**Background**

A small print workshop runs evening courses and sells a few finished pieces at fairs. It wants a 3D printed motorised walker: a two-legged toy that walks across a table by itself. Buyers are hobbyists and students aged 14 and over, who buy it to see how it walks. About ten a year will be made.

**Goals**

- It walks forward on a smooth, level table at 20 mm/s or more. It needs no steering, remote control or payload.
- It stays upright wherever in its stride it is switched off.
- The moving parts that make it walk can be seen while they work.
- It runs for at least two hours on a set of ordinary household batteries, which are changed without tools.
- It has an on/off switch that can be reached while it stands on the table.
- A broken leg can be replaced with hand tools.

**Constraints**

- Size in motion, over everything that sticks out: at most 180 mm high, 110 mm long and 85 mm wide, to fit the display case.
- Mass with batteries: at most 170 g.
- Use is indoors, at 10 to 35 °C.
- A short circuit in the wiring must not overheat it.
- Bought parts and material together should cost no more than €30 per walker. There is no budget for tooling.
- Assembly is by one person at a bench with hand tools, glue and a soldering iron.

Which pieces are printed, how they are made, and what is bought and from whom are open.

## Design

**What the walk demands**

A two-legged walker spends its life on one foot. The foot must therefore reach under the centre of mass, stay flat, and pass the other foot without touching. I size the drive at the full 170 g.

**Design decisions**

1. **Each leg hangs on two equal cranks.** A leg on one crank and a fixed guide pin 63 mm away would rock by atan(10/63) = 9° each way and stand on the edge of its foot. Two parallel cranks keep the leg upright, and every point of it runs round a circle of 10 mm radius. The two sides are half a turn apart. One crank turn carries the walker 2 × 20 = 40 mm.

2. **The toes cross the middle.** A foot that stopped short of the middle plane would let the walker fall towards the lifted leg. Each foot is a flat U, 76 x 50 mm, and its toes reach 19.9 mm past the middle.
   - The tips stay 2.7 mm from the opposite leg's bar.
   - The toes are 9 mm wide. When the feet pass at equal height they are 20 mm out of step, which leaves 11 mm between toes.
   - Fore and aft, the axles move 10 mm each way over the foot. Cells, motor and tray pull the centre of mass about 5 mm forward. That makes 15 mm at worst, against the foot's 38 mm.

3. **The cranks stand one above the other.** Side by side, two 44 mm gears at 63 mm centres take 107 of the 110 mm of length, and the leg needs a crossbar. Stacked, one straight bar reaches both pins. The height limit would allow the lower pin up to 84 mm above the sole. At 63 mm the raised toes already clear the motor by over 20 mm.

4. **One bought gear motor drives everything.** Two servos would need a controller, and a bare motor would need a long printed gear train. Both work against the €30. A 1:48 gear motor with a shaft end on each side serves both legs. At 3 V it gives 100 rpm unloaded, 10 mN·m rated and 37 mN·m stalled.

5. **A further 2:1 reduction.** At mid-rise the whole mass in effect climbs at the crank's rate: 0.17 kg × 9.81 × 10 mm = 16.7 mN·m.
   - Driven directly, that exceeds the rated 10.
   - At 2:1 the shaft gives 8.3 mN·m and slows to about 77 rpm, so the walker makes 77/2 × 40/60 = 26 mm/s.
   - At 3:1 it would make 19 mm/s and miss the target.
   - A 15 mm crank at 2:1 would need 12.5 mN·m.

6. **Both cranks of a side are geared.** With only one driven, the linkage could fold the wrong way at dead centre. A 21-tooth pinion on each shaft end turns a 42-tooth gear above it and one below. The teeth are module 1. At stall the tooth force is 37/10.5 = 3.5 N, or 3.5/(7 × 1 × 0.33) = 1.5 MPa if one tooth takes it all.

7. **The shaft sits 2.4 mm behind the axle line.** With the meshes exactly opposite, they would lie 10.5 pinion teeth apart and equal gears would stand half a tooth out. The offset makes it 10, so four identical gears serve. The centre distance becomes 31.59 mm. With each wheel's teeth thinned by 0.1 mm, the backlash is about 0.25 mm.

8. **Stub axles with one bearing per gear.** A through axle at the lower gears would cut the motor's neck. Each gear runs on a 623 ball bearing on its own M3 screw. Two bearings set 2 mm apart would hold the gear straighter, but add 6 mm a side and bring the width to 86 mm. I accept some tilt, and put a 0.4 mm high ring round each leg bore to keep the bar off the teeth.

9. **Metal clamps on metal.** PLA creeps under a tight screw. Each bearing's inner ring is therefore clamped on a brass hexagon post that is keyed and glued into the print. The upper axles also get a washer and lock nut. At the lower ones the motor leaves no room for a nut.

10. **One leg bearing is fixed and one floats.** Two pins and two fixed bearings would bind on any error of spacing. The lower flanged F693 is glued in. The upper one lies in a slot and floats 0.6 mm each way. The weight acts about 29 mm inboard of the bearings and pushes the leg's top outward with 1.7 × 29/63 = 0.8 N, which the upper flange takes.

11. **Two AAA cells in a tray that leans back.** Two AA cells weigh 23 g more and would bring the estimated 152 g to 175 g. The tray faces forward and 23° upward, so cells and switch are easy to reach. Each cell's flat end lies 1.6 mm under a lip, and its nub clicks 0.6 mm into a notch. A fingernail frees it.

12. **Wiring stays on the body.** Three 26 AWG leads and the thermal cut-out's own two join cells, switch, fuse, cut-out and motor, and none crosses a moving joint. The cut-out, 20 x 7.5 x 3.5 mm, lies across the front of the motor can. A resettable fuse in the minus lead holds 0.9 A and trips at 1.8 A.

**Making: four printed designs, nine prints**

All are PLA, printed from filament. It is cheap and stiff, needs no tooling, and softens only at about 55 °C.

- **Body (1):** on the tray's face, cheeks upward. The cell troughs have 45° slopes, so only a 4.7 mm roof is bridged.
- **Crank gear (4):** flat, bearing seat upward, 50% fill.
- **Pinion (2):** flat, hub upward, solid.
- **Leg (2):** on its outer face, so the bearing flanges lie on the flat bed side. The toes then bend across their layers. With all the weight on one toe, the stress is 1.7 N × 22.6 mm / (9 × 5²/6 mm³) = 1 MPa.
- **Bought:** gear motor, eight bearings, eight brass posts, screws, nuts, washers, contacts, switch, fuse, thermal cut-out, cells, wire and heat-shrink sleeve.

**Assembly, from the tray outward**

1. Drop the two washers into their grooves and glue in the axle posts.
2. Thread the switch leads through their slot. Glue the cut-out to the motor can with epoxy. Slip the sleeves on and solder all leads before the parts are fitted, so that no iron is used on a fitted part. Shrink the sleeves over tags and fuse leads, clear of the prints, and coat the joint of fuse and tag with epoxy.
3. Glue on the switch and slide the contacts in from behind.
4. Lay in the motor nuts, slide the motor in from behind and fit its two screws.
5. Fit each pinion and pin it to the cheek with an offcut of 1.75 mm filament through the timing holes. Screw it on.
6. Glue bearing and crank pin into each gear. Slide the gears into mesh, right cranks up and left cranks down, then pin and screw them. The pin holds a gear within about 1°, where a tooth is 8.6°. Fit the upper lock nuts and pull the pins out.
7. Glue a lower bearing into each leg. Hang the legs, slip in the upper bearings and fit the lock nuts.
8. Fit the cells and check that the toes clear.

To replace a leg, undo its two lock nuts. A spare leg comes with its lower bearing glued in.

**Check against the brief**

- **Size:** met. 159 of 180 mm high with a leg fully raised, 96 of 110 mm long at full step, 74 of 85 mm wide over the pin ends.
- **Mass:** about 152 g by estimate; to be weighed.
- **Speed:** 26 mm/s calculated at 170 g and 3 V; to be tested. It falls to 20 mm/s at about 2.5 V. How long the cells stay above that must be read from their discharge curve before release.
- **Upright at any point:** met on geometry, with 19.9 mm to the toe tips and about 23 mm to the front edge. There is no brake. Whether gearbox friction holds the pose is to be tested.
- **Visible drive:** met. The 44 mm gears turn outside the cheeks, behind a bar only 11 mm wide. The open meshes can pinch, with about 3.5 N. That stays open until the workshop agrees to a warning on each walker.
- **Two hours' running:** about 0.8 Ah / 0.2 A = 4 h; to be tested.
- **Batteries without tools, reachable switch:** met. A fingernail frees the cells, and the switch lever stands 4 mm out at the front, some 80 mm above the table.
- **Leg replaced with hand tools:** met, with a 5.5 mm spanner for its two nuts.
- **Assembly by one person:** met. The steps above take only hand tools, glue and a soldering iron.
- **10 to 35 °C:** not shown. PLA softens only 20 °C above the warmest room, and the motor can beside it takes up to 0.6 W in walking and 1.5 W when the legs are held. The prints' temperature must be measured there; if it comes near 55 °C, the body needs a more heat-resistant plastic.
- **Short circuit:** not shown yet. The fuse guards the motor circuit if a short draws its 1.8 A, which is to be tested with fresh and worn cells, but a short across the contacts of one or both cells would bypass it. The four contact tags and the fuse's leads therefore wear heat-shrink sleeves, and the joint where a fuse lead crosses its tag, which no sleeve can cover, a coat of epoxy, so that no bare metal ahead of the fuse can touch. A sleeve 0.5 mm thick makes a tag 2.4 + 2 × 0.5 = 3.4 mm wide. It would jam in a 3.2 mm slit, so the tray's slits are 4 mm wide.
- **€30:** not costed. Suppliers must be chosen and the parts priced before release. The single catalogue motor, identical gears and lack of tooling serve it.

Weak spots that stay open: a fall from the table may break a toe between its layers, and the workshop has yet to say whether a spare leg should come with each walker. A stalled motor draws 0.5 A, which is a common full rating for so small a switch (one rated higher must be found) and too little to trip the fuse. By itself that could not stay: 3 V × 0.5 A = 1.5 W would heat the can for as long as the legs are held, so a thermal cut-out on the can breaks the motor's lead. Its switching temperature is to be found by test, and it takes some of the €30. It closes again when the can has cooled, so a held walker must still be switched off. The shortest AAA cells lie only 0.6 mm under the lip, which must be made deeper if they shake loose in a trial.

**Bare tags and a hot motor**

Both cures hold up release: no walker is sold until they are fitted and tried. Sleeves and epoxy are put on at the bench and have no shape in the model that follows.

The cut-out is drawn, but the model doesn't have its switching temperature. It must lie above what the can reaches while the walker walks in a room at 35 °C, on up to 3 V × 0.2 A = 0.6 W, and low enough to spare fingers and prints. Until it is found, protection of a held motor is missed.

design.py (build123d, millimetres) builds the pieces and their assembly, and ends with product, the parts list, where each made piece names the folder of its shop programs. Its other words: bodies: what moves as one, the first standing still; joins: how the copies of a body hold; joints: a tree, each at 0 in the pose drawn; flexible: thin and springy; loops: pins that close a linkage; couples: gears, screws, belts and cables; cables: drawn only; order: each copy with the way it comes from, and how far; show: about six seconds of the product at work; along: threaded on before the wire is fixed; yearly: how many are made in a year; spec: the ratings, loads, sizes and flows of such a product; drives: what moves each axis; balances: it walks, flies, swims or balances. Part 1 of 2:

FILE: design.py
"""Motorised walker: one gear motor turns two crank gears a side, and each pair carries a leg."""

import math

from build123d import *


# Gearing
MODULE = 1
PRESSURE_ANGLE = 20
GEAR_TEETH = 42
PINION_TEETH = 21
TOOTH_THINNING = 0.1  # on each wheel, for backlash
ROOT_R = 0.3
GEAR_T = 7
CRANK = 10
AXLE_SPAN = 63
MESH_PITCHES = 30  # a whole number of pitches between the two meshes lets equal gears stand parallel
MESH_SPREAD = MESH_PITCHES * 360 / (GEAR_TEETH + PINION_TEETH)
SHAFT_Y = AXLE_SPAN / 2 / math.tan(math.radians(MESH_SPREAD / 2))
WINDOW_R = 12.5
WINDOW_W = 9
WINDOW_ARCS = ((48, 11), (119, 32))  # start and sweep from the crank, mirrored about it
GEAR_LIP = 1.2  # behind the bearing
PIN_POCKET = 2.2  # for the crank pin's head
TOOTH_LEAD = 0.3  # chamfer on the tooth ends that slide into mesh
LAYER = 0.2  # of the prints
PUSH_FIT = 0.2  # on a printed seat or socket, which comes out 0.1 to 0.2 small
HUB_D = 9
HUB_L = 4.4
SHAFT_PLAY = 0.2
END_SCREW_SINK = 2
END_SCREW_HOLE = 2.4
END_SCREW_BORE = 4.8

# Timing: with the right cranks straight up and the left ones straight down, a hole in each wheel lines up with one
# in the cheek, and an offcut of 1.75 filament pins it there until all three wheels of that side are screwed on
TIMING_HOLE = 2
GEAR_TIMING_R, PINION_TIMING_R = 16, 7

# Leg and foot
LEG_W = 11
LEG_T = 7.5
LOW_PIN = 63
LEG_TOP = 13
LEG_TOP_R = 5
BOSS_D = 14
BOSS_BLEND = 4
ANKLE_R = 5
FOOT_L = 76
FOOT_W = 50
FOOT_T = 5
TOE_W = 9
TOE_TIP_R = 3
TOE_ROOT_R = 4
EDGE = 0.4  # bed edges and lead-ins
LEG_FLOAT = 0.6  # each way along the leg, for its upper bearing: takes up errors of axle span and throw
SEAT_LEAD = 0.2  # leaves the bearing's flange a flat to lie on
THRUST_D, THRUST_H = 12, 0.4  # rings that keep the leg's bar off the teeth

CRANK_DIP = 35
TILT = 23  # of motor and tray

# Fasteners: M3 to ISO 4032, 7093, 7380, 10511, 10642
M3 = 3
M3_HOLE = 3.4
M3_AF = 5.5
SOCKET_AF = M3_AF + PUSH_FIT
NUT_H = 2.4
LOCK_NUT_H = 4
WIDE_WASHER_D, WIDE_WASHER_BORE, WIDE_WASHER_T = 9, 3.2, 0.8
SUNK_HEAD_D = 6.72
PIN_HEAD_D, PIN_HEAD_T = 6.9, 0.7  # flange of a button head to ISO 7380-2
PIN_L = 20
UPPER_AXLE_L = 16
LOWER_AXLE_L = 10
MOTOR_SCREW_L = 25
END_SCREW_D, END_SCREW_L = 2.2, 6.5

# Brass posts: each bearing is clamped on one, so that no print carries a screw's preload there
PIN_POST_M = 3  # thread, major diameter
PIN_POST_L = 10  # length
PIN_POST_AF = 5.5  # width across flats
PIN_POST_DEPTH = 5.0  # thread depth from each end; half of L where it runs right through
AXLE_POST_M = 3  # thread, major diameter
AXLE_POST_L = 5  # length
AXLE_POST_AF = 5.5  # width across flats
AXLE_POST_DEPTH = 2.5  # thread depth from each end; half of L where it runs right through

# Ball bearings: 623 in the gears, flanged F693 in the legs
BEARING_W = 4
SHIELD_SINK = 0.3
GEAR_BEARING_D, GEAR_RING_D, GEAR_SHIELD_D = 10, 5.2, 8
SHOULDER_D = 8.8
LEG_BEARING_D, LEG_RING_D, LEG_SHIELD_D = 8, 4.3, 7.1
FLANGE_D, FLANGE_T = 9.5, 0.9

# TT gear motor, about its shaft: x along the shaft, y to the back, z away from the can
BOX_W, BOX_T = 22.5, 18.8
BOX_TOP, BOX_BOTTOM = 11.3, -26.3
MOUNT_Y, MOUNT_Z = 8.75, -20.5
PEG_D, PEG_H, PEG_Z = 4, 2, -11
COLLAR_D, COLLAR_H = 9, 0.4
NOSE_Z = 14.3
SHAFT_D, SHAFT_FLATS, SHAFT_END = 5.4, 3.7, 18.4
SHAFT_PILOT_D, SHAFT_PILOT_L = 1.8, 7
NECK_D, NECK_FLATS, NECK_END = 22.4, 17, -37
CAN_D, CAN_FLATS, CAN_END = 20.2, 15.1, -46.5
CAP_END = -51
CAP_BOSS_D, CAP_BOSS_H = 9, 1
CAP_NOSE_D, CAP_NOSE_H = 4.5, 3
TONGUE_W, TONGUE_L, TONGUE_T = 3.2, 2.5, 1
STRAP_W, STRAP_T, STRAP_TOP = 9, 0.8, -28
HOOK_W, HOOK_L, HOOK_Z = 3, 2, -31
TERMINAL_Y, TERMINAL_Z = -5.8, -48.5

# AAA cell (IEC LR03) and its contacts
CELL_D, CELL_L = 10.3, 44.3
NUB_D, NUB_H = 3.7, 1.2
PLATE_W, PLATE_T = 7, 0.3
BUTTON_D, BUTTON_TOP_D, BUTTON_H = 4, 3, 0.8  # embossed in the plate
TAG_W, TAG_L, EYE_D = 2.4, 5, 1
COIL_WIRE, COIL_D, COIL_TIP_D, COIL_TURNS = 0.45, 5.4, 2.6, 2.5
COIL_L = 1.8  # as fitted; its turns nest, down to 0.5
COIL_PRESS = 0.3

# Radial resettable fuse, behind the switch tab
FUSE_W, FUSE_T, FUSE_R = 7.4, 3, 1
FUSE_PITCH, FUSE_LEAD_D, FUSE_LEAD_L = 5.1, 0.5, 3.5

# Thermal cut-out, across the front of the motor can
CUTOUT_L, CUTOUT_W, CUTOUT_T = 20, 7.5, 3.5
CUTOUT_PITCH = 3.8  # between its leads, both at one end

# Slide switch
SLIDE_SWITCH_L = 8.5  # body length along the travel
SLIDE_SWITCH_W = 3.7  # body width
SLIDE_SWITCH_H = 3.5  # body height, along the lever
SLIDE_SWITCH_TURN = 0  # the lever stands square to the tab
SLIDE_SWITCH_MID = 1.75  # height of the body's middle above the tab
SLIDE_SWITCH_LEVER = 4  # how far the lever stands out
SLIDE_SWITCH_LEVER_X = 2  # lever size along the travel
SLIDE_SWITCH_LEVER_Y = 1.5  # lever size across
SLIDE_SWITCH_TRAVEL = 2  # travel from one position to the next
SLIDE_SWITCH_WAYS = 2  # positions
SLIDE_SWITCH_PINS = [[-2.5, 0], [0, 0], [2.5, 0]]  # pins' places on the tab, x and y
SLIDE_SWITCH_PEGS = []  # x of the frame's solder legs, if it has them
SLIDE_SWITCH_PIN = 0.6  # pin width

# Body, in the motor's frame
BODY_W = 28
MOTOR_PLAY = 0.4  # the gearbox is screwed to the left cheek and clears the right
FACE_Y = -25.5
BACK_Y = -12.2
TRAY_TOP, TRAY_BOTTOM = 26, -27.5
HEEL_Y = -8  # where the cheeks slope down to the lower axle
TAB_END, TAB_T, TAB_R = -35.5, 2, 3
BAY_W = 10.7  # takes the largest AAA cell of IEC 60086, 10.5 x 44.5
BAY_SLOPE = 3  # the cell lies in a trough of 45 degrees
BAY_X = 6.4
BAY_Y = -18.8  # the cell lies deep enough to pass under the hood
BAY_Z, BAY_L = -0.5, 45  # the window's middle and length, on the tray's face
HOOD, HOOD_T, HOOD_BEVEL = 1, 1.2, 0.8  # lip at each bay's spring end
HOOD_LAP = 1.6  # of the cell's flat end under that lip; 0.6 with the shortest cell
NUB_CATCH, NUB_NOTCH_W = 0.6, 4.8  # the nub clicks so far into a notch in the end wall
RAMP_L = 3.6  # leads the nub down to its notch, and leaves room for a fingernail
PLATE_SLOT_T = 0.6
SLIT_W, SLIT_PLAY = 4, 1  # pass a tag with its lead soldered on and a sleeve 0.5 thick over both
COIL_GATE_W, COIL_GATE_L = 6, 5  # passes the free coil
SWITCH_Z = -31.5
SWITCH_SLOT_L, SWITCH_SLOT_W = 6.6, 2  # passes the switch's pins with their leads soldered on
LUG_R = 7.5
LUG_BLEND = 1  # rounds the tray's upper corners and runs on over the lugs
NUT_ROOM_R = 3.5
LOW_BOSS_R = 8.5
NOTCH_W = 10.2
PEG_SLOT_W = 4.5
NUT_POCKET = 2.6
HEAD_SINK = 1.2
SKIN = 1.2
WIRE_D = 1.4

# Places along the axles
LEFT_CHEEK_X, RIGHT_CHEEK_X = BOX_T / 2, -BOX_T / 2 - MOTOR_PLAY
CHEEK_OUT = BODY_W / 2
GEAR_GAP = 0.8
GEAR_IN = CHEEK_OUT + GEAR_GAP
GEAR_OUT = GEAR_IN + GEAR_T
AXLE_BEARING_X = GEAR_IN + GEAR_LIP
LUG_IN = AXLE_BEARING_X - AXLE_POST_L
PIN_HEAD_X = GEAR_IN + PIN_POCKET
LEG_BEARING_X = PIN_HEAD_X + PIN_POST_L
LEG_OUT = LEG_BEARING_X + BEARING_W - FLANGE_T

# Places seen along the axles; angles run from +y toward +z
CRANK_ANGLE = 180 + CRANK_DIP
LOW_AXLE_Z = LOW_PIN + CRANK * math.sin(math.radians(CRANK_DIP))
SHAFT_Z = LOW_AXLE_Z + AXLE_SPAN / 2
PINION_ANGLE = 180 - (CRANK_ANGLE - 90) * GEAR_TEETH / PINION_TEETH  # its timing hole points forward when the right cranks stand up
UPPER_AXLE = Vector(-SHAFT_Y, AXLE_SPAN / 2).rotate(Axis.Z, TILT)
LOWER_AXLE = Vector(-SHAFT_Y, -AXLE_SPAN / 2).rotate(Axis.Z, TILT)
TIMING_HOLES = [Vector(y, z).rotate(Axis.Z, TILT) for y, z in
                ((-SHAFT_Y, AXLE_SPAN / 2 - GEAR_TIMING_R), (-PINION_TIMING_R, 0), (-SHAFT_Y, GEAR_TIMING_R - AXLE_SPAN / 2))]

# Places along a bay, from the window's middle toward the spring
CELL_FOOT = BAY_L / 2 - HOOD + HOOD_LAP
SPRING_SEAT = CELL_FOOT + COIL_L + PLATE_T
NUB_WALL = CELL_FOOT - CELL_L + NUB_CATCH
BUTTON_SEAT = CELL_FOOT - CELL_L - BUTTON_H - PLATE_T

# Soldering points, in the motor's frame
TAG_OFFSET = (PLATE_W - PLATE_T) / 2
EYE = TAG_L - EYE_D
LOWER_TAG_Y, UPPER_TAG_Y = BAY_Y + TAG_OFFSET, BAY_Y - TAG_OFFSET
SWITCH_PIN_Y = FACE_Y + TAB_T + 1
TERMINAL_X = CAN_FLATS / 2 + 1.3
FUSE_Y = LOWER_TAG_Y + (PLATE_T + FUSE_LEAD_D) / 2
FUSE_Z = BAY_Z - SPRING_SEAT - EYE - FUSE_PITCH / 2
CUTOUT_Y = -(CAN_D + CUTOUT_T) / 2
CUTOUT_Z = CAN_END + CUTOUT_W / 2  # low on the can, to pass under the cheeks

ON_BASE = (Align.CENTER, Align.CENTER, Align.MIN)
HANGING = (Align.CENTER, Align.CENTER, Align.MAX)
BACKWARD = (Align.CENTER, Align.MIN, Align.MIN)


def spur_outline(teeth):
    """Spur gear with a tooth on +x; each flank is two tangent arcs through four points of the involute."""
    pitch_r = MODULE * teeth / 2
    alpha = math.radians(PRESSURE_ANGLE)
    base_r, tip_r, root_r = pitch_r * math.cos(alpha), pitch_r + MODULE, pitch_r - 1.25 * MODULE
    half_at_base = (math.pi * MODULE / 2 - TOOTH_THINNING) / (2 * pitch_r) + math.tan(alpha) - alpha

    def flank(r):
        roll = math.acos(min(base_r / r, 1))
        return math.degrees(half_at_base - math.tan(roll) + roll)

    def polar(r, angle):
        return Vector(r, 0).rotate(Axis.Z, angle)

    step = 360 / teeth
    with BuildLine(mode=Mode.PRIVATE) as tooth:
        for way in (-1, 1):
            root, *upper = [polar(r, way * flank(r)) for r in (root_r, pitch_r, pitch_r + MODULE / 2, tip_r)]
            addendum = ThreePointArc(upper)
            TangentArc(upper[0], root, tangent=-(addendum % 0))
        ThreePointArc(polar(tip_r, -flank(tip_r)), polar(tip_r, 0), polar(tip_r, flank(tip_r)))
        ThreePointArc(polar(root_r, flank(root_r)), polar(root_r, step / 2), polar(root_r, step - flank(root_r)))
    outline = Face(Wire([edge.rotate(Axis.Z, k * step) for k in range(teeth) for edge in tooth.edges()]))
    return outline.fillet_2d(ROOT_R, [v for v in outline.vertices() if Vector(v).length < root_r + 0.01])


def rims(part, diameter, z):
    """The round edges of that diameter at height z."""
    return [e for e in part.edges().filter_by(GeomType.CIRCLE) if abs(2 * e.radius - diameter) < 0.01 and abs(e.arc_center.Z - z) < 0.01]


def make_crank_gear():
    """Inner face on z = 0, crank on +x."""
    with BuildPart() as gear:
        with BuildSketch():
            add(spur_outline(GEAR_TEETH))
            for start, sweep_angle in WINDOW_ARCS:
                for way in (1, -1):
                    with BuildLine(mode=Mode.PRIVATE):
                        middle = CenterArc((0, 0), WINDOW_R, way * start, way * sweep_angle)
                    SlotArc(middle, WINDOW_W, mode=Mode.SUBTRACT)
        extrude(amount=GEAR_T)
        chamfer(gear.faces().sort_by(Axis.Z)[0].outer_wire().edges(), TOOTH_LEAD)
        with Locations((0, 0, GEAR_T)):  # seat and shoulder for bearing 623
            CounterBoreHole(SHOULDER_D / 2, (GEAR_BEARING_D + PUSH_FIT) / 2, GEAR_T - GEAR_LIP)
        with BuildSketch():
            with Locations((CRANK, 0)):  # keys the crank pin's post
                RegularPolygon(SOCKET_AF / 2, 6, major_radius=False)
            with PolarLocations(GEAR_TIMING_R, 2):  # the one nearer the pinion is pinned
                Circle(TIMING_HOLE / 2)
        extrude(amount=GEAR_T, mode=Mode.SUBTRACT)
        with Locations((CRANK, 0)):  # the pin's flange stops on this pocket's roof
            Cylinder((PIN_HEAD_D + PUSH_FIT) / 2, PIN_POCKET, align=ON_BASE, mode=Mode.SUBTRACT)
        chamfer(rims(gear, GEAR_BEARING_D + PUSH_FIT, GEAR_T) + rims(gear, PIN_HEAD_D + PUSH_FIT, 0), EDGE)
    return gear.part


def make_pinion():
    """Outer face on z = 0, hub toward the motor."""
    with BuildPart() as pinion:
        with BuildSketch():
            add(spur_outline(PINION_TEETH))
            with Locations((PINION_TIMING_R, 0)):
                Circle(TIMING_HOLE / 2, mode=Mode.SUBTRACT)
        extrude(amount=GEAR_T)
        chamfer(pinion.faces().sort_by(Axis.Z)[0].outer_wire().edges(), TOOTH_LEAD)
        with Locations((0, 0, GEAR_T)):
            Cylinder(HUB_D / 2, HUB_L, align=ON_BASE)
        with BuildSketch(Plane.XY.offset(GEAR_OUT - SHAFT_END)):  # TT motor shaft, 5.4 with flats of 3.7
            Circle((SHAFT_D + SHAFT_PLAY) / 2)
            Rectangle(HUB_D, SHAFT_FLATS + SHAFT_PLAY, mode=Mode.INTERSECT)
        extrude(amount=GEAR_T + HUB_L, mode=Mode.SUBTRACT)
        chamfer(pinion.faces().sort_by(Axis.Z)[-1].edges(), EDGE)
        with Locations(Plane.XY.rotated((180, 0, 0))):
            CounterBoreHole(END_SCREW_HOLE / 2, END_SCREW_BORE / 2, END_SCREW_SINK)
    return pinion.part


def make_leg():
    """Outer face on z = 0, sole on y = 0, toes along +z."""
    pins = (LOW_PIN, LOW_PIN + AXLE_SPAN)
    with BuildPart() as leg:
        with BuildSketch() as side:
            Rectangle(LEG_W, pins[1] + LEG_TOP, align=(Align.CENTER, Align.MIN))
            fillet(side.vertices().group_by(Axis.Y)[-1], LEG_TOP_R)
            Rectangle(FOOT_L, FOOT_T, align=(Align.CENTER, Align.MIN))
            fillet([v for v in side.vertices() if abs(v.Y - FOOT_T) < 0.01 and abs(v.X) < LEG_W], ANKLE_R)
            with Locations([(0, y) for y in pins]):
                Circle(BOSS_D / 2)
            fillet([v for v in side.vertices() if abs(abs(v.X) - LEG_W / 2) < 0.01 and min(abs(v.Y - y) for y in pins) < BOSS_D / 2], BOSS_BLEND)
        extrude(amount=LEG_T)
        with BuildSketch(Plane.XZ) as sole:
            Rectangle(FOOT_L, FOOT_W, align=(Align.CENTER, Align.MIN))
            with Locations((0, LEG_T)):
                Rectangle(FOOT_L - 2 * TOE_W, FOOT_W, align=(Align.CENTER, Align.MIN), mode=Mode.SUBTRACT)
            fillet(sole.vertices().group_by(Axis.Y)[1], TOE_ROOT_R)
            fillet(sole.vertices().group_by(Axis.Y)[-1], TOE_TIP_R)
        extrude(amount=-FOOT_T)
        chamfer(leg.faces().sort_by(Axis.Z)[0].edges(), EDGE)
        with Locations([(0, y, LEG_T) for y in pins]):
            Cylinder(THRUST_D / 2, THRUST_H, align=ON_BASE)
        with BuildSketch():  # bearings F693 lie with their flanges on the outer face: the lower in a seat, the upper in a slot
            with Locations((0, pins[0])):
                Circle((LEG_BEARING_D + PUSH_FIT) / 2)
            with Locations((0, pins[1])):
                SlotCenterToCenter(2 * LEG_FLOAT, LEG_BEARING_D + PUSH_FIT, rotation=90)
        extrude(amount=LEG_T + THRUST_H, mode=Mode.SUBTRACT)
        chamfer([e for seat in leg.faces().sort_by(Axis.Z)[0].inner_wires() for e in seat.edges()], SEAT_LEAD)
    return leg.part


def make_body():
    """Battery tray, switch tab and the two cheeks that hold motor and axles."""
    mounts = [Vector(y, MOUNT_Z) for y in (-MOUNT_Y, MOUNT_Y)]
    front = Plane.XZ.offset(-FACE_Y)
    bays = [Location((side * BAY_X, 0, BAY_Z), (0, turn, 0)) for side, turn in ((-1, 0), (1, 180))]  # z toward the spring
    washer_r = WIDE_WASHER_D / 2 + PUSH_FIT
    with BuildPart() as body:
        # Cheeks
        with BuildSketch(Plane.YZ) as cheek:
            Polygon((FACE_Y, TRAY_TOP), (HEEL_Y, TRAY_BOTTOM), (BACK_Y, TRAY_TOP), align=None)
            with Locations(UPPER_AXLE):
                Circle(LUG_R)
            with Locations(LOWER_AXLE):
                Circle(LOW_BOSS_R)
            make_hull()
            with Locations((FACE_Y, TRAY_TOP)):
                Rectangle(HEEL_Y - FACE_Y, TRAY_TOP - TRAY_BOTTOM, align=(Align.MIN, Align.MAX))
            with Locations((BOX_W, 0)):  # the motor's shaft slides in from behind
                SlotCenterToCenter(2 * BOX_W, NOTCH_W, mode=Mode.SUBTRACT)
        extrude(amount=CHEEK_OUT, both=True)
        fillet([e for e in body.edges() if abs(e.center().X) > LUG_IN and e.center().Z > TRAY_TOP], LUG_BLEND)
        extrude(Pos(X=RIGHT_CHEEK_X) * cheek.sketch, amount=BOX_T + MOTOR_PLAY, dir=(1, 0, 0), mode=Mode.SUBTRACT)
        rear = [e for e in body.edges().filter_by(GeomType.LINE) if abs(e.center().X) < LUG_IN and e.length > 2 * LUG_R and e.center().Y > BACK_Y]
        chamfer(rear, EDGE)  # lead-in for the motor
        with Locations((0, 0, TRAY_TOP)):
            Box(2 * LUG_IN, -2 * FACE_Y, 2 * LUG_R, align=ON_BASE, mode=Mode.SUBTRACT)

        # Tray and tab
        with BuildSketch(front) as face:
            with Locations((0, TRAY_BOTTOM)):
                Rectangle(BODY_W, TRAY_BOTTOM - TAB_END, align=(Align.CENTER, Align.MAX))
            fillet(face.vertices().group_by(Axis.Y)[0], TAB_R)
            with Locations((0, SWITCH_Z)):
                SlotOverall(SWITCH_SLOT_L, SWITCH_SLOT_W, mode=Mode.SUBTRACT)
        extrude(amount=-TAB_T)
        with Locations((0, FACE_Y, TRAY_TOP)):
            Box(2 * LUG_IN, BACK_Y - FACE_Y, TRAY_TOP - TRAY_BOTTOM, align=(Align.CENTER, Align.MIN, Align.MAX))

        # Bays for two AAA cells, head to foot
        for bay in bays:
            with BuildSketch(Plane(bay * Pos(Z=NUB_WALL))) as trough:
                with Locations((0, FACE_Y + HOOD_T)):
                    Rectangle(BAY_W, BAY_Y + BAY_W / 2 - FACE_Y - HOOD_T, align=(Align.CENTER, Align.MIN))
                chamfer(trough.vertices().group_by(Axis.Y)[-1], BAY_SLOPE)
            extrude(amount=SPRING_SEAT - PLATE_T - NUB_WALL, mode=Mode.SUBTRACT)
            with BuildSketch(Plane(bay * Plane.YZ.location)):  # window, from the nub's ramp to the hood
                Polygon((FACE_Y, -BAY_L / 2), (FACE_Y + RAMP_L, NUB_WALL), (FACE_Y + RAMP_L, BAY_L / 2 - HOOD),
                        (FACE_Y + HOOD_BEVEL, BAY_L / 2 - HOOD), (FACE_Y, BAY_L / 2), align=None)
            extrude(amount=BAY_W / 2, both=True, mode=Mode.SUBTRACT)

            # The contacts slide in from behind with their leads on
            with Locations([bay * Pos(0, BAY_Y - (PLATE_W + PUSH_FIT) / 2, z) for z in (BUTTON_SEAT, SPRING_SEAT - PLATE_SLOT_T)]):
                Box(PLATE_W + PUSH_FIT, 2 * BOX_W, PLATE_SLOT_T, align=BACKWARD, mode=Mode.SUBTRACT)
            with Locations(bay * Pos(0, BAY_Y, SPRING_SEAT - COIL_GATE_L)):
                Box(COIL_GATE_W, BACK_Y - BAY_Y, COIL_GATE_L, align=BACKWARD, mode=Mode.SUBTRACT)
            with BuildSketch(Plane(bay * Pos(Z=BUTTON_SEAT))):
                with Locations((0, BACK_Y)):
                    SlotCenterToCenter(2 * (BACK_Y - BAY_Y), NUB_NOTCH_W, rotation=90)
            extrude(amount=NUB_WALL - BUTTON_SEAT, mode=Mode.SUBTRACT)
        for y, low, high in ((UPPER_TAG_Y, BAY_Z - BUTTON_SEAT, TRAY_TOP), (LOWER_TAG_Y, TRAY_BOTTOM, BAY_Z + BUTTON_SEAT)):
            with Locations((-BAY_X, y - SLIT_PLAY, low), (BAY_X, y - SLIT_PLAY, low)):
                Box(SLIT_W, BACK_Y - y + SLIT_PLAY, high - low, align=BACKWARD, mode=Mode.SUBTRACT)

        # Room for the upper axles' nuts and a spanner, and grooves that hold their washers
        with BuildSketch(Plane.YZ):
            with Locations(UPPER_AXLE):
                Circle(NUT_ROOM_R)
                Rectangle(2 * LUG_R, 2 * washer_r, align=(Align.MIN, Align.CENTER))
        extrude(amount=LUG_IN, both=True, mode=Mode.SUBTRACT)
        with Locations([Location((side * LUG_IN, UPPER_AXLE.X, UPPER_AXLE.Y), (0, side * 90, 0)) for side in (-1, 1)]):
            Cylinder(washer_r, WIDE_WASHER_T + PUSH_FIT, align=HANGING, mode=Mode.SUBTRACT)

        # Hexagon sockets with a lead-in: for the four axle posts, the lower ones on a floor, and for the motor screws' nuts
        axles = [UPPER_AXLE, LOWER_AXLE]
        for x, way, places, depth in ((CHEEK_OUT, -1, axles, CHEEK_OUT - LUG_IN), (-CHEEK_OUT, 1, axles, CHEEK_OUT - LUG_IN), (RIGHT_CHEEK_X, -1, mounts, NUT_POCKET)):
            for grow, amount, taper in ((0, depth, 0), (EDGE, EDGE, 45)):
                with BuildSketch(Plane.YZ.offset(x)):
                    with Locations(places):
                        RegularPolygon(SOCKET_AF / 2 + grow, 6, major_radius=False, rotation=30)
                extrude(amount=amount, dir=(way, 0, 0), taper=taper, mode=Mode.SUBTRACT)

        # Holes for the lower axles' tips and for the timing pins
        with BuildSketch(Plane.YZ):
            with Locations(LOWER_AXLE):
                Circle(M3_HOLE / 2)
            with Locations(TIMING_HOLES):
                Circle(TIMING_HOLE / 2)
        extrude(amount=CHEEK_OUT, both=True, mode=Mode.SUBTRACT)

        # Motor screws, sunk in the left cheek and blind in the right
        with Locations(Plane.YZ.offset(CHEEK_OUT - HEAD_SINK)):
            with Locations(mounts):
                CounterSinkHole(M3_HOLE / 2, SUNK_HEAD_D / 2, BODY_W - HEAD_SINK - SKIN, 90)

        # Groove for the motor's locating peg
        with BuildSketch(Plane.YZ):
            with Locations((BOX_W, PEG_Z)):
                SlotCenterToCenter(2 * BOX_W, PEG_SLOT_W)
        extrude(amount=LEFT_CHEEK_X + PEG_H + MOTOR_PLAY, mode=Mode.SUBTRACT)
    return body.part


def flatted(diameter, flats):
    """A circle with two flats square to x."""
    with BuildSketch(mode=Mode.PRIVATE) as section:
        Circle(diameter / 2)
        Rectangle(flats, diameter, mode=Mode.INTERSECT)
    return section.sketch


def make_gearbox():
    with BuildPart() as box:
        with BuildSketch(Plane.YZ) as side:
            with Locations((0, BOX_TOP)):
                Rectangle(BOX_W, BOX_TOP - BOX_BOTTOM, align=(Align.CENTER, Align.MAX))
            fillet(side.vertices().group_by(Axis.Y)[-1], 5)
        extrude(amount=BOX_T / 2, both=True)
        with BuildSketch(Plane.XY.offset(BOX_BOTTOM)):  # neck that holds the can
            add(flatted(NECK_D, NECK_FLATS))
        extrude(amount=NECK_END - BOX_BOTTOM)
        with Locations((0, 0, HOOK_Z)):  # hooks for the strap
            Box(NECK_FLATS + 2 * STRAP_T, HOOK_W, HOOK_L)
        with BuildSketch(Plane.YZ):  # nose lug
            with Locations((0, BOX_TOP)):
                SlotCenterToCenter(2 * (NOSE_Z - BOX_TOP), 5.4, rotation=90)
        extrude(amount=1.5, both=True)
        with BuildSketch(Plane.YZ):
            with Locations((0, PEG_Z)):
                Circle(PEG_D / 2)
        extrude(amount=BOX_T / 2 + PEG_H)
        with BuildSketch(Plane.YZ):
            Circle(COLLAR_D / 2)
        extrude(amount=-BOX_T / 2 - COLLAR_H)
        with BuildSketch(Plane.YZ):
            Circle(SHAFT_D / 2 + 0.1)
            with Locations((-MOUNT_Y, MOUNT_Z), (MOUNT_Y, MOUNT_Z), (0, NOSE_Z)):
                Circle(M3 / 2)
        extrude(amount=BOX_T, both=True, mode=Mode.SUBTRACT)
    return box.part


def tongues():
    """The end cap's two tongues, which lie in notches of the can."""
    with BuildSketch(mode=Mode.PRIVATE) as section:
        Circle(CAN_D / 2)
        Circle(CAN_D / 2 - TONGUE_T, mode=Mode.SUBTRACT)
        Rectangle(TONGUE_W, 2 * CAN_D, mode=Mode.INTERSECT)
    return section.sketch


def make_motor_can():
    with BuildPart() as can:
        with BuildSketch(Plane.XY.offset(CAN_END)):
            add(flatted(CAN_D, CAN_FLATS))
        extrude(amount=NECK_END - CAN_END)
        with BuildSketch(Plane.XY.offset(CAN_END)):
            add(tongues())
        extrude(amount=TONGUE_L, mode=Mode.SUBTRACT)
    return can.part


def make_motor_cap():
    with BuildPart() as cap:
        with BuildSketch(Plane.XY.offset(CAP_END)):
            add(flatted(CAN_D, CAN_FLATS))
        extrude(amount=CAN_END - CAP_END)
        fillet(cap.faces().sort_by(Axis.Z)[0].edges(), 0.8)
        with BuildSketch(Plane.XY.offset(CAN_END)):
            add(tongues())
        extrude(amount=TONGUE_L)
        with Locations((0, 0, CAP_END)):
            Cylinder(CAP_BOSS_D / 2, CAP_BOSS_H, align=HANGING)
            Cylinder(CAP_NOSE_D / 2, CAP_NOSE_H, align=HANGING)
    return cap.part


def make_motor_terminal():
    """Solder tag that stands on the end cap's flat, along +z."""
    with BuildPart() as tag:
        Box(0.4, 1.6, 1.7, align=ON_BASE)
    return tag.part


def make_motor_strap():
    with BuildPart() as strap:
        for grow, mode in ((STRAP_T, Mode.ADD), (0, Mode.SUBTRACT)):
            with BuildSketch(Plane.XZ) as loop:
                with Locations((0, STRAP_TOP)):
                    Rectangle(NECK_FLATS + 2 * grow, STRAP_TOP - CAP_END + CAP_BOSS_H + grow, align=(Align.CENTER, Align.MAX))
                fillet(loop.vertices().group_by(Axis.Y)[0], 3 + grow)
            extrude(amount=STRAP_W / 2, both=True, mode=mode)
        with Locations((0, 0, HOOK_Z)):
            Box(2 * BOX_T, HOOK_W + 0.2, HOOK_L + 0.2, mode=Mode.SUBTRACT)
        with Locations((0, 0, CAP_END)):
            Cylinder(CAP_NOSE_D / 2 + 0.1, CAP_NOSE_H, align=HANGING, mode=Mode.SUBTRACT)
    return strap.part


def make_motor_shaft():
    with BuildPart() as shaft:
        Cylinder(SHAFT_D / 2, 2 * SHAFT_END)
        with GridLocations(0, SHAFT_FLATS + SHAFT_D, 1, 2):
            with Locations((0, 0, BOX_T / 2 + SHAFT_END / 2), (0, 0, -BOX_T / 2 - SHAFT_END / 2)):
                Box(SHAFT_D, SHAFT_D, SHAFT_END, mode=Mode.SUBTRACT)
        with Locations((0, 0, SHAFT_END), (0, 0, -SHAFT_END)):
            Cylinder(SHAFT_PILOT_D / 2, 2 * SHAFT_PILOT_L, mode=Mode.SUBTRACT)
    return shaft.part


def make_cell():
    with BuildPart() as cell:
        Cylinder(CELL_D / 2, CELL_L - NUB_H, align=ON_BASE)
        fillet(cell.edges().filter_by(GeomType.CIRCLE), 0.5)
        Cylinder(NUB_D / 2, CELL_L, align=ON_BASE)
    return cell.part


def contact_plate():
    """Plate on z = 0, its solder tag bent back from the +y edge."""
    with BuildPart(mode=Mode.PRIVATE) as plate:
        Box(PLATE_W, PLATE_W, PLATE_T, align=ON_BASE)
        with Locations((0, TAG_OFFSET, 0)):
            Box(TAG_W, PLATE_T, TAG_L, align=HANGING)
        with Locations(Location((0, TAG_OFFSET, -EYE), (90, 0, 0))):
            Cylinder(EYE_D / 2, PLATE_T, mode=Mode.SUBTRACT)
    return plate.part


def make_button_contact():
    with BuildPart() as contact:
        add(contact_plate())
        with Locations((0, 0, PLATE_T)):
            Cone(BUTTON_D / 2, BUTTON_TOP_D / 2, BUTTON_H, align=ON_BASE)
        Cone(BUTTON_D / 2 - PLATE_T, BUTTON_TOP_D / 2 - PLATE_T, BUTTON_H, align=ON_BASE, mode=Mode.SUBTRACT)
    return contact.part


def make_spring_contact():
    rise = COIL_L + COIL_PRESS - COIL_WIRE / 2
    with BuildPart() as contact:
        with BuildLine():
            coil = Helix(rise / COIL_TURNS, rise, COIL_D / 2, center=(0, 0, PLATE_T), cone_angle=-math.degrees(math.atan((COIL_D - COIL_TIP_D) / 2 / rise)))
        with BuildSketch(Plane(coil @ 0, z_dir=coil % 0)):
            Circle(COIL_WIRE / 2)
        sweep(path=coil, is_frenet=True)
        add(contact_plate())
    return contact.part


def make_fuse():
    """Flat, centred on z = 0, its leads toward +x."""
    with BuildPart() as fuse:
        Box(FUSE_W, FUSE_W, FUSE_T)
        fillet(fuse.edges(), FUSE_R)
        with BuildSketch(Plane.YZ):
            with GridLocations(FUSE_PITCH, 0, 2, 1):
                Circle(FUSE_LEAD_D / 2)
        extrude(amount=FUSE_W / 2 + FUSE_LEAD_L)
    return fuse.part


def make_thermal_cutout():
    """Its back on z = 0, its leads at the +x end."""
    with BuildPart() as cutout:
        Box(CUTOUT_L, CUTOUT_W, CUTOUT_T, align=ON_BASE)
        fillet(cutout.edges().filter_by(Axis.Z), 0.5)
    return cutout.part


def make_slide_switch_body():
    run = SLIDE_SWITCH_TRAVEL * (SLIDE_SWITCH_WAYS - 1)
    with BuildPart() as body:
        with Locations(Location((0, 0, SLIDE_SWITCH_MID), (SLIDE_SWITCH_TURN, 0, 0))):
            Box(SLIDE_SWITCH_L - 0.4, SLIDE_SWITCH_W - 0.4, SLIDE_SWITCH_H)  # base
            with Locations((0, 0, 0.4)):
                Box(SLIDE_SWITCH_L, SLIDE_SWITCH_W, SLIDE_SWITCH_H - 0.8)  # steel frame folded round it
            with Locations((0, 0, SLIDE_SWITCH_H / 2)):
                Box(SLIDE_SWITCH_LEVER_X + run + 0.2, SLIDE_SWITCH_LEVER_Y + 0.2, 2, mode=Mode.SUBTRACT)
        with Locations(*[(x, y, -1.2) for x, y in SLIDE_SWITCH_PINS]):
            Box(SLIDE_SWITCH_PIN, 0.4, 4)
        for x in SLIDE_SWITCH_PEGS:
            with Locations((x, 0, -1)):
                Box(0.3, 1.1, 4)
    return body.part


def make_slide_switch_lever():
    with BuildPart() as lever:
        with Locations(Location((-SLIDE_SWITCH_TRAVEL * (SLIDE_SWITCH_WAYS - 1) / 2, 0, SLIDE_SWITCH_MID), (SLIDE_SWITCH_TURN, 0, 0))):
            with Locations((0, 0, SLIDE_SWITCH_H / 2 - 0.95)):
                Box(SLIDE_SWITCH_LEVER_X, SLIDE_SWITCH_LEVER_Y, SLIDE_SWITCH_LEVER + 0.95, align=(Align.CENTER, Align.CENTER, Align.MIN))
    return lever.part


def make_gear_bearing_inner(diameter=GEAR_RING_D):
    with BuildPart() as ring:
        Cylinder(diameter / 2, BEARING_W, align=ON_BASE)
        Hole(M3 / 2)
    return ring.part


def make_leg_bearing_inner():
    return make_gear_bearing_inner(LEG_RING_D)


def outer_ring(diameter, shield, inner):
    """With its two shields, which lie below the faces."""
    with BuildPart(mode=Mode.PRIVATE) as ring:
        Cylinder(diameter / 2, BEARING_W, align=ON_BASE)
        chamfer(ring.edges().filter_by(GeomType.CIRCLE), 0.15)
        with Locations((0, 0, 0), (0, 0, BEARING_W)):
            Cylinder(shield / 2, 2 * SHIELD_SINK, mode=Mode.SUBTRACT)
        Hole(inner / 2 + 0.05)
    return ring.part


def make_gear_bearing_outer():
    with BuildPart() as ring:
        add(outer_ring(GEAR_BEARING_D, GEAR_SHIELD_D, GEAR_RING_D))
    return ring.part


def make_leg_bearing_outer():
    with BuildPart() as ring:
        with BuildSketch(Plane.XY.offset(BEARING_W)):
            Circle(FLANGE_D / 2)
            Circle(LEG_SHIELD_D / 2, mode=Mode.SUBTRACT)
        extrude(amount=-FLANGE_T)
        add(outer_ring(LEG_BEARING_D, LEG_SHIELD_D, LEG_RING_D))
    return ring.part


def hexagon(height):
    """M3 hexagon with its corners turned off."""
    with BuildPart(mode=Mode.PRIVATE) as blank:
        Cylinder(M3_AF / 2 + 0.5, height, align=ON_BASE)
        chamfer(blank.edges().filter_by(GeomType.CIRCLE), 0.49)
        with BuildSketch():
            RegularPolygon(M3_AF / 2, 6, major_radius=False)
        extrude(amount=height, mode=Mode.INTERSECT)
    return blank.part


def shank(length):
    with BuildPart(mode=Mode.PRIVATE) as rod:
        Cylinder(M3 / 2, length, align=HANGING)
        chamfer(rod.faces().sort_by(Axis.Z)[0].edges(), 0.35)
    return rod.part


def make_nut():
    with BuildPart() as nut:
        add(hexagon(NUT_H))
        Hole(M3 / 2)
    return nut.part


def make_pin_post_standoff():
    up = (Align.CENTER, Align.CENTER, Align.MIN)
    with BuildPart() as standoff:
        Cylinder(0.59 * PIN_POST_AF, PIN_POST_L, align=up)
        chamfer(standoff.edges().filter_by(GeomType.CIRCLE), 0.08 * PIN_POST_AF)  # turned ends, which cut the hexagon's corners
        with BuildSketch():
            RegularPolygon(PIN_POST_AF / 2, 6, major_radius=False, rotation=30)
        extrude(amount=PIN_POST_L, mode=Mode.INTERSECT)
        with Locations((0, 0, 0), (0, 0, PIN_POST_L - PIN_POST_DEPTH)):
            Cylinder(PIN_POST_M / 2, PIN_POST_DEPTH, align=up, mode=Mode.SUBTRACT)  # threads, at their major diameter
    return standoff.part


def make_axle_post_standoff():
    up = (Align.CENTER, Align.CENTER, Align.MIN)
    with BuildPart() as standoff:
        Cylinder(0.59 * AXLE_POST_AF, AXLE_POST_L, align=up)
        chamfer(standoff.edges().filter_by(GeomType.CIRCLE), 0.08 * AXLE_POST_AF)  # turned ends, which cut the hexagon's corners
        with BuildSketch():
            RegularPolygon(AXLE_POST_AF / 2, 6, major_radius=False, rotation=30)
        extrude(amount=AXLE_POST_L, mode=Mode.INTERSECT)
        with Locations((0, 0, 0), (0, 0, AXLE_POST_L - AXLE_POST_DEPTH)):
            Cylinder(AXLE_POST_M / 2, AXLE_POST_DEPTH, align=up, mode=Mode.SUBTRACT)  # threads, at their major diameter
    return standoff.part


def make_lock_nut():
    with BuildPart() as nut:
        add(hexagon(NUT_H))
        Cylinder(2.6, LOCK_NUT_H, align=ON_BASE)
        fillet(nut.faces().sort_by(Axis.Z)[-1].edges(), 0.6)
        Hole(M3 / 2)
    return nut.part


def make_wide_washer():
    with BuildPart() as washer:
        Cylinder(WIDE_WASHER_D / 2, WIDE_WASHER_T, align=ON_BASE)
        Hole(WIDE_WASHER_BORE / 2)
    return washer.part


def button_screw(length):
    with BuildPart(mode=Mode.PRIVATE) as screw:
        with BuildSketch(Plane.XZ):
            with BuildLine():
                Polyline((1.3, 1.65), (0, 1.65), (0, 0), (2.85, 0), (2.85, 0.3))
                RadiusArc((2.85, 0.3), (1.3, 1.65), -3)
            make_face()
        revolve(axis=Axis.Z)
        add(shank(length))
        with BuildSketch(Plane.XY.offset(1.65)):
            RegularPolygon(1, 6, major_radius=False)
        extrude(amount=-1.1, mode=Mode.SUBTRACT)
    return screw.part


def make_crank_pin():
    with BuildPart() as screw:
        Cylinder(PIN_HEAD_D / 2, PIN_HEAD_T, align=ON_BASE)
        Hole(M3 / 2)
        add(button_screw(PIN_L))
    return screw.part


def make_upper_axle(length=UPPER_AXLE_L):
    with BuildPart() as screw:
        add(button_screw(length))
    return screw.part


def make_lower_axle():
    return make_upper_axle(LOWER_AXLE_L)


def make_motor_screw():
    with BuildPart() as screw:
        Cone(M3 / 2, SUNK_HEAD_D / 2, (SUNK_HEAD_D - M3) / 2, align=HANGING)
        add(shank(MOTOR_SCREW_L))
        with BuildSketch():
            RegularPolygon(1, 6, major_radius=False)
        extrude(amount=-1.2, mode=Mode.SUBTRACT)
    return screw.part


def make_pinion_screw():
    with BuildPart() as screw:
        Cylinder(2.1, 1.8, align=ON_BASE)
        fillet(screw.faces().sort_by(Axis.Z)[-1].edges(), 0.8)
        Cylinder(END_SCREW_D / 2, END_SCREW_L, align=HANGING)
        chamfer(screw.faces().sort_by(Axis.Z)[0].edges(), 0.9)
        with Locations(Location((0, 0, 1.8)), Location((0, 0, 1.8), (0, 0, 90))):
            Box(2.2, 0.5, 1, align=HANGING, mode=Mode.SUBTRACT)
    return screw.part


RIGHT, LEFT = -1, 1
SIDES = (RIGHT, LEFT)
LOW, HIGH = LOW_AXLE_Z, LOW_AXLE_Z + AXLE_SPAN
CRANKS = [(side, z) for side in SIDES for z in (HIGH, LOW)]
BODY = Location((0, SHAFT_Y, SHAFT_Z), (-TILT, 0, 0))
SWITCH = BODY * Location((0, FACE_Y, SWITCH_Z), (90, 0, 0))


def across(side, x, y, z, angle=0, inward=False):
    """A place x from the middle plane: its z points outward or inward, its x along the angle."""
    way = Vector(0, 1, 0).rotate(Axis.X, angle)
    return Plane((side * x, y, z), x_dir=way, z_dir=(-side if inward else side, 0, 0)).location


def crank_angle(side):
    return CRANK_ANGLE if side == RIGHT else CRANK_DIP


def on_axle(side, z, x, inward=False):
    return across(side, x, 0, z, -TILT, inward)


def on_pin(side, z, x, inward=False):
    throw = Vector(0, CRANK, 0).rotate(Axis.X, crank_angle(side))
    return across(side, x, throw.Y, z + throw.Z, crank_angle(side) + 30, inward)


def on_shaft(side, x, inward=False):
    return across(side, x, SHAFT_Y, SHAFT_Z, PINION_ANGLE, inward)


def leg_place(side):
    pin = on_pin(side, LOW, LEG_OUT).position
    return across(side, LEG_OUT, pin.Y, pin.Z - LOW_PIN, 0 if side == RIGHT else 180, inward=True)


def in_bay(side, along, to_spring):
    """A place along that side's bay, its z toward the spring or away from it. The right bay's spring is at the top."""
    down = (side == LEFT) == to_spring
    return BODY * Location((side * BAY_X, BAY_Y, BAY_Z - side * along), (180 if down else 0, 0, 0))


def on_body(x, y, z):
    return list((BODY * Location((x, y, z))).position)


def body_way(x, y, z):
    return list(Vector(x, y, z).normalized().rotate(Axis.X, -TILT))

if __name__ == "__main__":
    gear, pinion, leg, cell = make_crank_gear(), make_pinion(), make_leg(), make_cell()
    gear_inner, gear_outer, leg_inner, leg_outer = make_gear_bearing_inner(), make_gear_bearing_outer(), make_leg_bearing_inner(), make_leg_bearing_outer()
    crank_pin, pin_post, axle_post = make_crank_pin(), make_pin_post_standoff(), make_axle_post_standoff()
    nut, lock_nut, wide_washer = make_nut(), make_lock_nut(), make_wide_washer()
    upper_axle, lower_axle, motor_screw, pinion_screw = make_upper_axle(), make_lower_axle(), make_motor_screw(), make_pinion_screw()
    button, spring, terminal = make_button_contact(), make_spring_contact(), make_motor_terminal()
    assembly = Compound(children=[
        BODY * make_body(),  # Body-1
        BODY * make_gearbox(),  # Gearbox-1
        BODY * make_motor_can(),  # Motor can-1
        BODY * make_motor_cap(),  # Motor cap-1
        BODY * make_motor_strap(),  # Motor strap-1
        *[BODY * across(side, CAN_FLATS / 2, TERMINAL_Y, TERMINAL_Z, 90) * terminal for side in SIDES],  # Motor terminal
        on_shaft(LEFT, 0) * make_motor_shaft(),  # Motor shaft-1
        *[BODY * across(LEFT, CHEEK_OUT - HEAD_SINK, y, MOUNT_Z) * motor_screw for y in (-MOUNT_Y, MOUNT_Y)],  # Motor screw
        *[BODY * across(RIGHT, BOX_T / 2, y, MOUNT_Z, 30) * nut for y in (-MOUNT_Y, MOUNT_Y)],  # Motor nut
        *[on_shaft(side, GEAR_OUT, inward=True) * pinion for side in SIDES],  # Pinion
        *[on_shaft(side, GEAR_OUT - END_SCREW_SINK) * pinion_screw for side in SIDES],  # Pinion screw
        *[across(side, GEAR_IN, 0, z, crank_angle(side)) * gear for side, z in CRANKS],  # Crank gear
        *[on_axle(side, z, AXLE_BEARING_X) * gear_outer for side, z in CRANKS],  # Gear bearing outer
        *[on_axle(side, z, AXLE_BEARING_X) * gear_inner for side, z in CRANKS],  # Gear bearing inner
        *[on_axle(side, z, LUG_IN) * axle_post for side, z in CRANKS],  # Axle post
        *[on_axle(side, HIGH, AXLE_BEARING_X + BEARING_W) * upper_axle for side in SIDES],  # Upper axle
        *[on_axle(side, LOW, AXLE_BEARING_X + BEARING_W) * lower_axle for side in SIDES],  # Lower axle
        *[on_axle(side, HIGH, LUG_IN, inward=True) * wide_washer for side in SIDES],  # Wide washer
        *[on_axle(side, HIGH, LUG_IN - WIDE_WASHER_T, inward=True) * lock_nut for side in SIDES],  # Axle lock nut
        *[on_pin(side, z, PIN_HEAD_X, inward=True) * crank_pin for side, z in CRANKS],  # Crank pin
        *[on_pin(side, z, PIN_HEAD_X) * pin_post for side, z in CRANKS],  # Pin post
        *[on_pin(side, z, LEG_BEARING_X) * leg_inner for side, z in CRANKS],  # Leg bearing inner
        *[on_pin(side, z, LEG_BEARING_X) * leg_outer for side, z in CRANKS],  # Leg bearing outer
        *[on_pin(side, z, LEG_BEARING_X + BEARING_W) * lock_nut for side, z in CRANKS],  # Pin lock nut
        *[leg_place(side) * leg for side in SIDES],  # Leg
        *[in_bay(side, BUTTON_SEAT, True) * button for side in SIDES],  # Button contact
        *[in_bay(side, SPRING_SEAT, False) * spring for side in SIDES],  # Spring contact
        *[in_bay(side, CELL_FOOT, False) * cell for side in SIDES],  # Cell
        BODY * Location((0, FUSE_Y, FUSE_Z), (90, 0, 0)) * make_fuse(),  # Fuse-1
        BODY * Location((0, -CAN_D / 2, CUTOUT_Z), (90, 0, 0)) * make_thermal_cutout(),  # Thermal cutout-1
        SWITCH * make_slide_switch_body(),  # Switch case-1
        SWITCH * make_slide_switch_lever(),  # Switch lever-1
    ])

MOTOR = "yellow gear motor 1:48 with round neck and double shaft, 3-6 V, 100 rpm and 0.5 A stalled at 3 V"
SLIDE_SWITCH = "slide switch SPDT, 8.5 x 3.7, 2 mm travel, lever 4"
LEG_BEARING = {"bought": "flanged ball bearing F693ZZ, 3 x 8 x 4, flange 9.5 x 0.9", "material": "bearing steel", "finish": "steel"}
X_AXIS = [1, 0, 0]
FRONT, BACK = body_way(0, -1, 0), body_way(0, 1, 0)
CRANK_NAMES = ["right upper crank", "right lower crank", "left upper crank", "left lower crank"]
LEG_NAMES = ["right leg", "left leg"]


def wire(colour, *points):
    """A lead on the body, through (place, heading) pairs in the motor's frame."""
    return {"d": WIRE_D, "finish": f"{colour} plastic", "through": [["body", on_body(*at), body_way(*way)] for at, way in points]}


def put(copies, way, travel=30):
    return {"put": copies, "from": way, "travel": travel}


def tapped(male, length):
    return [{"male": male, "d": M3, "pitch": 0.5, "from": [0, 0, 0], "to": [0, 0, length]}]


def post(length, grams):
    return {"bought": f"hexagon standoff M3 x {length}, female-female, 5.5 across flats, brass", "material": "brass", "finish": "brass", "grams": grams, "threads": tapped(False, length)}


def cell_step(k, side):
    """The flat end goes under the hood at a slant, against its spring; the nub runs down the ramp and clicks into its notch.
    To take it out, a fingernail pushes the cell toward its spring until the nub is free, and lifts that end."""
    slant = 16
    pivot = on_body(side * BAY_X, BAY_Y, BAY_Z - side * (CELL_FOOT - HOOD_LAP))
    return {"put": [f"Cell-{k}"], "turn": {"at": pivot, "axis": [side, 0, 0], "angle": slant},
            "from": body_way(0, -math.sin(math.radians(slant)), side * math.cos(math.radians(slant))), "travel": 20}


def crank_steps(n, side, z):
    """A gear gets its bearing and its pin on the bench. It slides into mesh with its timing hole over the cheek's, is pinned, and is screwed on."""
    out, inward, k = [side, 0, 0], [-side, 0, 0], (n + 1) // 2
    steps = [{"group": f"pin {n}", "steps": [{"put": [f"Pin post-{n}"]}, put([f"Crank pin-{n}"], inward)]},
             {"group": f"crank {n}", "steps": [
                 {"put": [f"Crank gear-{n}"]},
                 put([f"Gear bearing outer-{n}", f"Gear bearing inner-{n}"], out),
                 put([f"@pin {n}"], inward)]},
             put([f"@crank {n}"], out),
             put([f"Upper axle-{k}" if z == HIGH else f"Lower axle-{k}"], out)]
    if z == HIGH:
        steps.append({"put": [f"Axle lock nut-{k}"], "path": [[-side * 7, 0, 0], [0, 0, 20]]})
    return steps


def leg_steps(k, side):
    """The leg goes on with its lower bearing; the upper one then finds its place in the slot."""
    out, upper, lower = [side, 0, 0], 2 * k - 1, 2 * k
    return [{"group": f"leg {k}", "steps": [{"put": [f"Leg-{k}"]}, put([f"Leg bearing outer-{lower}", f"Leg bearing inner-{lower}"], out)]},
            put([f"@leg {k}"], out, 60),
            put([f"Leg bearing outer-{upper}", f"Leg bearing inner-{upper}"], out),
            put([f"Pin lock nut-{upper}", f"Pin lock nut-{lower}"], out)]


product = {
    "name": "Motorised printed walker",
    "yearly": 10,
    "balances": True,
    "pieces": {
        "Body": {"folder": "body", "material": "PLA", "finish": "white plastic"},
        "Crank gear": {"folder": "crank_gear", "material": "PLA", "finish": "#1fe03c plastic"},
        "Pinion": {"folder": "pinion", "material": "PLA", "finish": "#1fe03c plastic"},
        "Leg": {"folder": "leg", "material": "PLA", "finish": "#434c54 plastic"},
        "Gearbox": {"bought": MOTOR, "material": "abs", "finish": "yellow plastic", "grams": 11},
        "Motor can": {"bought": MOTOR, "material": "zinc steel", "finish": "zinc steel", "grams": 15.5},
        "Motor cap": {"bought": MOTOR, "material": "nylon", "finish": "black plastic", "grams": 1.4},
        "Motor terminal": {"bought": MOTOR, "material": "brass", "finish": "tin", "grams": 0.01},
        "Motor strap": {"bought": MOTOR, "material": "pc", "finish": "clear", "grams": 0.4, "flexible": True},
        "Motor shaft": {"bought": MOTOR, "material": "nylon", "finish": "white plastic", "grams": 1},
        "Motor screw": {"bought": f"ISO10642 M3x{MOTOR_SCREW_L}"},  # set with plastic-safe threadlocker
        "Motor nut": {"bought": "ISO4032 M3"},
        "Pinion screw": {"bought": f"TAPPING {END_SCREW_D}x{END_SCREW_L}"},
        "Gear bearing outer": {"bought": "BEARING 623"},
        "Gear bearing inner": {"bought": "BEARING 623"},
        "Axle post": post(AXLE_POST_L, 0.88),
        "Upper axle": {"bought": f"ISO7380 M3x{UPPER_AXLE_L}"},
        "Lower axle": {"bought": f"ISO7380 M3x{LOWER_AXLE_L}"},
        "Wide washer": {"bought": "large or penny washer ISO7093 M3, 9 x 0.8, zinc steel", "material": "mild steel", "finish": "zinc steel", "grams": 0.35},
        "Axle lock nut": {"bought": "ISO10511 M3"},
        "Crank pin": {"bought": f"flanged button head screw ISO 7380-2, M3 x {PIN_L}", "material": "zinc steel", "finish": "zinc steel", "grams": 1.2, "threads": tapped(True, -PIN_L)},
        "Pin post": post(PIN_POST_L, 1.76),
        "Leg bearing inner": {**LEG_BEARING, "grams": 0.2},
        "Leg bearing outer": {**LEG_BEARING, "grams": 0.75},
        "Pin lock nut": {"bought": "ISO10511 M3"},
        "Button contact": {"bought": "AAA battery contact, positive, 7 x 7 plate with embossed button and solder tag", "material": "spring steel", "finish": "nickel", "grams": 0.15},
        "Spring contact": {"bought": "AAA battery contact, negative, 7 x 7 plate with conical spring and solder tag", "material": "spring steel", "finish": "nickel", "grams": 0.2, "flexible": True},
        "Cell": {"bought": "CELL AAA", "finish": "black paint", "grams": 11.5},
        "Fuse": {"bought": "resettable PTC fuse, radial, 0.9 A hold, 1.8 A trip, 16 V, leads 5.1 apart", "material": "epoxy", "finish": "#d9a521 plastic", "grams": 0.3},
        "Thermal cutout": {"bought": "bimetal thermal cut-out, normally closed, plastic case 20 x 7.5 x 3.5, both leads at one end, switching temperature to be found by test", "material": "nylon", "finish": "black plastic", "grams": 2},
        "Switch case": {"bought": SLIDE_SWITCH, "material": "zinc steel", "finish": "zinc steel", "grams": 0.25},
        "Switch lever": {"bought": SLIDE_SWITCH, "material": "pom", "finish": "black plastic", "grams": 0.02},
    },
    "bodies": {
        "body": ["Body-1"],
        "shaft": ["Motor shaft-1", "Pinion-1", "Pinion-2", "Pinion screw-1", "Pinion screw-2"],
        **{name: [f"{piece}-{n}" for piece in ("Crank gear", "Gear bearing outer", "Crank pin", "Pin post", "Leg bearing inner", "Pin lock nut")] for n, name in enumerate(CRANK_NAMES, 1)},
        **{name: [f"Leg-{k}", f"Leg bearing outer-{2 * k - 1}", f"Leg bearing outer-{2 * k}"] for k, name in enumerate(LEG_NAMES, 1)},
        "lever": ["Switch lever-1"],
    },
    # Bearings and posts are pushed home by thumb, with a drop of cyanoacrylate; the legs' upper bearings stay free in their slots.
    # Screws and nuts on the posts are done up to 0.3 N m, metal on metal.
    "joins": [
        *[[f"{piece}-{n}", f"Crank gear-{n}", "glue"] for piece in ("Gear bearing outer", "Pin post") for n in (1, 2, 3, 4)],
        *[[f"Axle post-{n}", "Body-1", "glue"] for n in (1, 2, 3, 4)],
        *[[f"Leg bearing outer-{2 * k}", f"Leg-{k}", "glue"] for k in (1, 2)],
        *[[f"{kind} contact-{k}", "Body-1", "glue"] for kind in ("Button", "Spring") for k in (1, 2)],
        ["Switch case-1", "Body-1", "glue"],
        ["Fuse-1", "Spring contact-2", "solder"],
        ["Thermal cutout-1", "Motor can-1", "glue"],
    ],
    "joints": [
        {"name": "motor", "type": "hinge", "on": "body", "moves": "shaft", "at": [0, SHAFT_Y, SHAFT_Z], "axis": X_AXIS},
        *[{"name": name, "type": "hinge", "on": "body", "moves": name, "at": list(on_axle(side, z, AXLE_BEARING_X + BEARING_W / 2).position), "axis": X_AXIS} for name, (side, z) in zip(CRANK_NAMES, CRANKS)],
        *[{"name": name, "type": "hinge", "on": crank, "moves": name, "at": list(on_pin(side, LOW, LEG_BEARING_X + BEARING_W / 2).position), "axis": X_AXIS} for name, crank, side in zip(LEG_NAMES, CRANK_NAMES[1::2], SIDES)],
        {"name": "switch", "type": "slide", "on": "body", "moves": "lever", "at": on_body(0, FACE_Y - SLIDE_SWITCH_MID, SWITCH_Z), "axis": X_AXIS, "range": [0, SLIDE_SWITCH_TRAVEL]},
    ],
    "loops": [{"between": [name, crank], "type": "slot", "along": [0, 0, 1], "at": list(on_pin(side, HIGH, LEG_BEARING_X + BEARING_W / 2).position), "axis": X_AXIS}
              for name, crank, side in zip(LEG_NAMES, CRANK_NAMES[::2], SIDES)],
    "couples": [{"follows": name, "drive": "motor", "ratio": -PINION_TEETH / GEAR_TEETH, "between": [f"Crank gear-{n}", f"Pinion-{(n + 1) // 2}"]} for n, name in enumerate(CRANK_NAMES, 1)],
    # At 3 V the motor gives half of its 6 V figures: 100 rpm idle and 0.04 N m stalled, of which a quarter is used.
    # The resistance of cells and fuse brings the stall torque down to 0.037 N m.
    "drives": [{"joint": "motor", "by": ["Gearbox-1", "Motor shaft-1"], "rated": 0.01, "peak": 0.037, "speed": 600, "brake": False}],
    # One rail: two AAA cells in series, 3 V, 0.2 A walking and 0.5 A stalled, on 26 AWG wire.
    # Cell 1 plus - red wire - switch middle pin; switch outer pin - red lead - motor; motor - black lead - thermal cut-out - black lead - fuse - cell 2 minus;
    # cell 2 plus - red link - cell 1 minus. The switch is the stop. There is no board, brake or sensor.
    # Nothing is soldered on a fitted part: the switch's two leads are threaded through its slot first, and contacts and motor go in from behind, wired.
    # A bead of hot glue behind the tab and one on the motor's cap relieve the soldered ends
    "cables": [
        wire("red", ((-BAY_X, LOWER_TAG_Y, BAY_Z + BUTTON_SEAT - EYE), (-0.4, 0.2, -0.9)), ((-7, -16, -34), (0.6, -0.6, -0.4)), ((-1, -18, -33.5), (0.8, 0, 0.6)),
             ((0, SWITCH_PIN_Y, SWITCH_Z), (-0.4, -0.9, 0))),
        wire("red", ((SLIDE_SWITCH_PINS[2][0], SWITCH_PIN_Y, SWITCH_Z), (-0.4, 0.5, -0.8)), ((5, -17, -38), (0.8, 0.4, -0.2)), ((14, -17, -44), (0.2, -0.2, -0.9)),
             ((7, -13, -54), (-0.4, 0.9, -0.2)), ((11, -3, -51), (0.5, 0.5, 0.5)), ((9, 8, -48), (-0.7, 0.6, -0.3)), ((0, 6, -55), (-0.6, -0.8, -0.1)),
             ((-7, -3, -55), (-0.6, -0.7, 0.4)), ((-TERMINAL_X, TERMINAL_Y, TERMINAL_Z), (0.2, 0, 1))),
        wire("black", ((BAY_X, FUSE_Y, FUSE_Z - FUSE_PITCH / 2), (1, 0, 0)), ((15.5, -14, -37.5), (0, 0.4, -0.9)),
             ((CUTOUT_L / 2, CUTOUT_Y, CUTOUT_Z + CUTOUT_PITCH / 2), (-1, 0, 0))),
        wire("black", ((CUTOUT_L / 2, CUTOUT_Y, CUTOUT_Z - CUTOUT_PITCH / 2), (1, 0, 0)), ((16, -14.5, -49.5), (0, -0.2, -1)), ((9, -12, -55), (-0.4, 0.9, 0.1)),
             ((TERMINAL_X, TERMINAL_Y, TERMINAL_Z), (0.2, 0.1, 0.9))),
        wire("red", ((BAY_X, UPPER_TAG_Y, BAY_Z - BUTTON_SEAT + TAG_L), (-0.6, 0.5, 0.5)), ((1.5, -15, 30), (0.2, 0.7, 0.7)), ((0, -14, 38), (-0.5, -0.5, 0.6)),
             ((-5, -21, 37), (-0.3, -0.6, -0.7)), ((-BAY_X, UPPER_TAG_Y, BAY_Z + SPRING_SEAT + EYE), (0, 0, -1))),
    ],
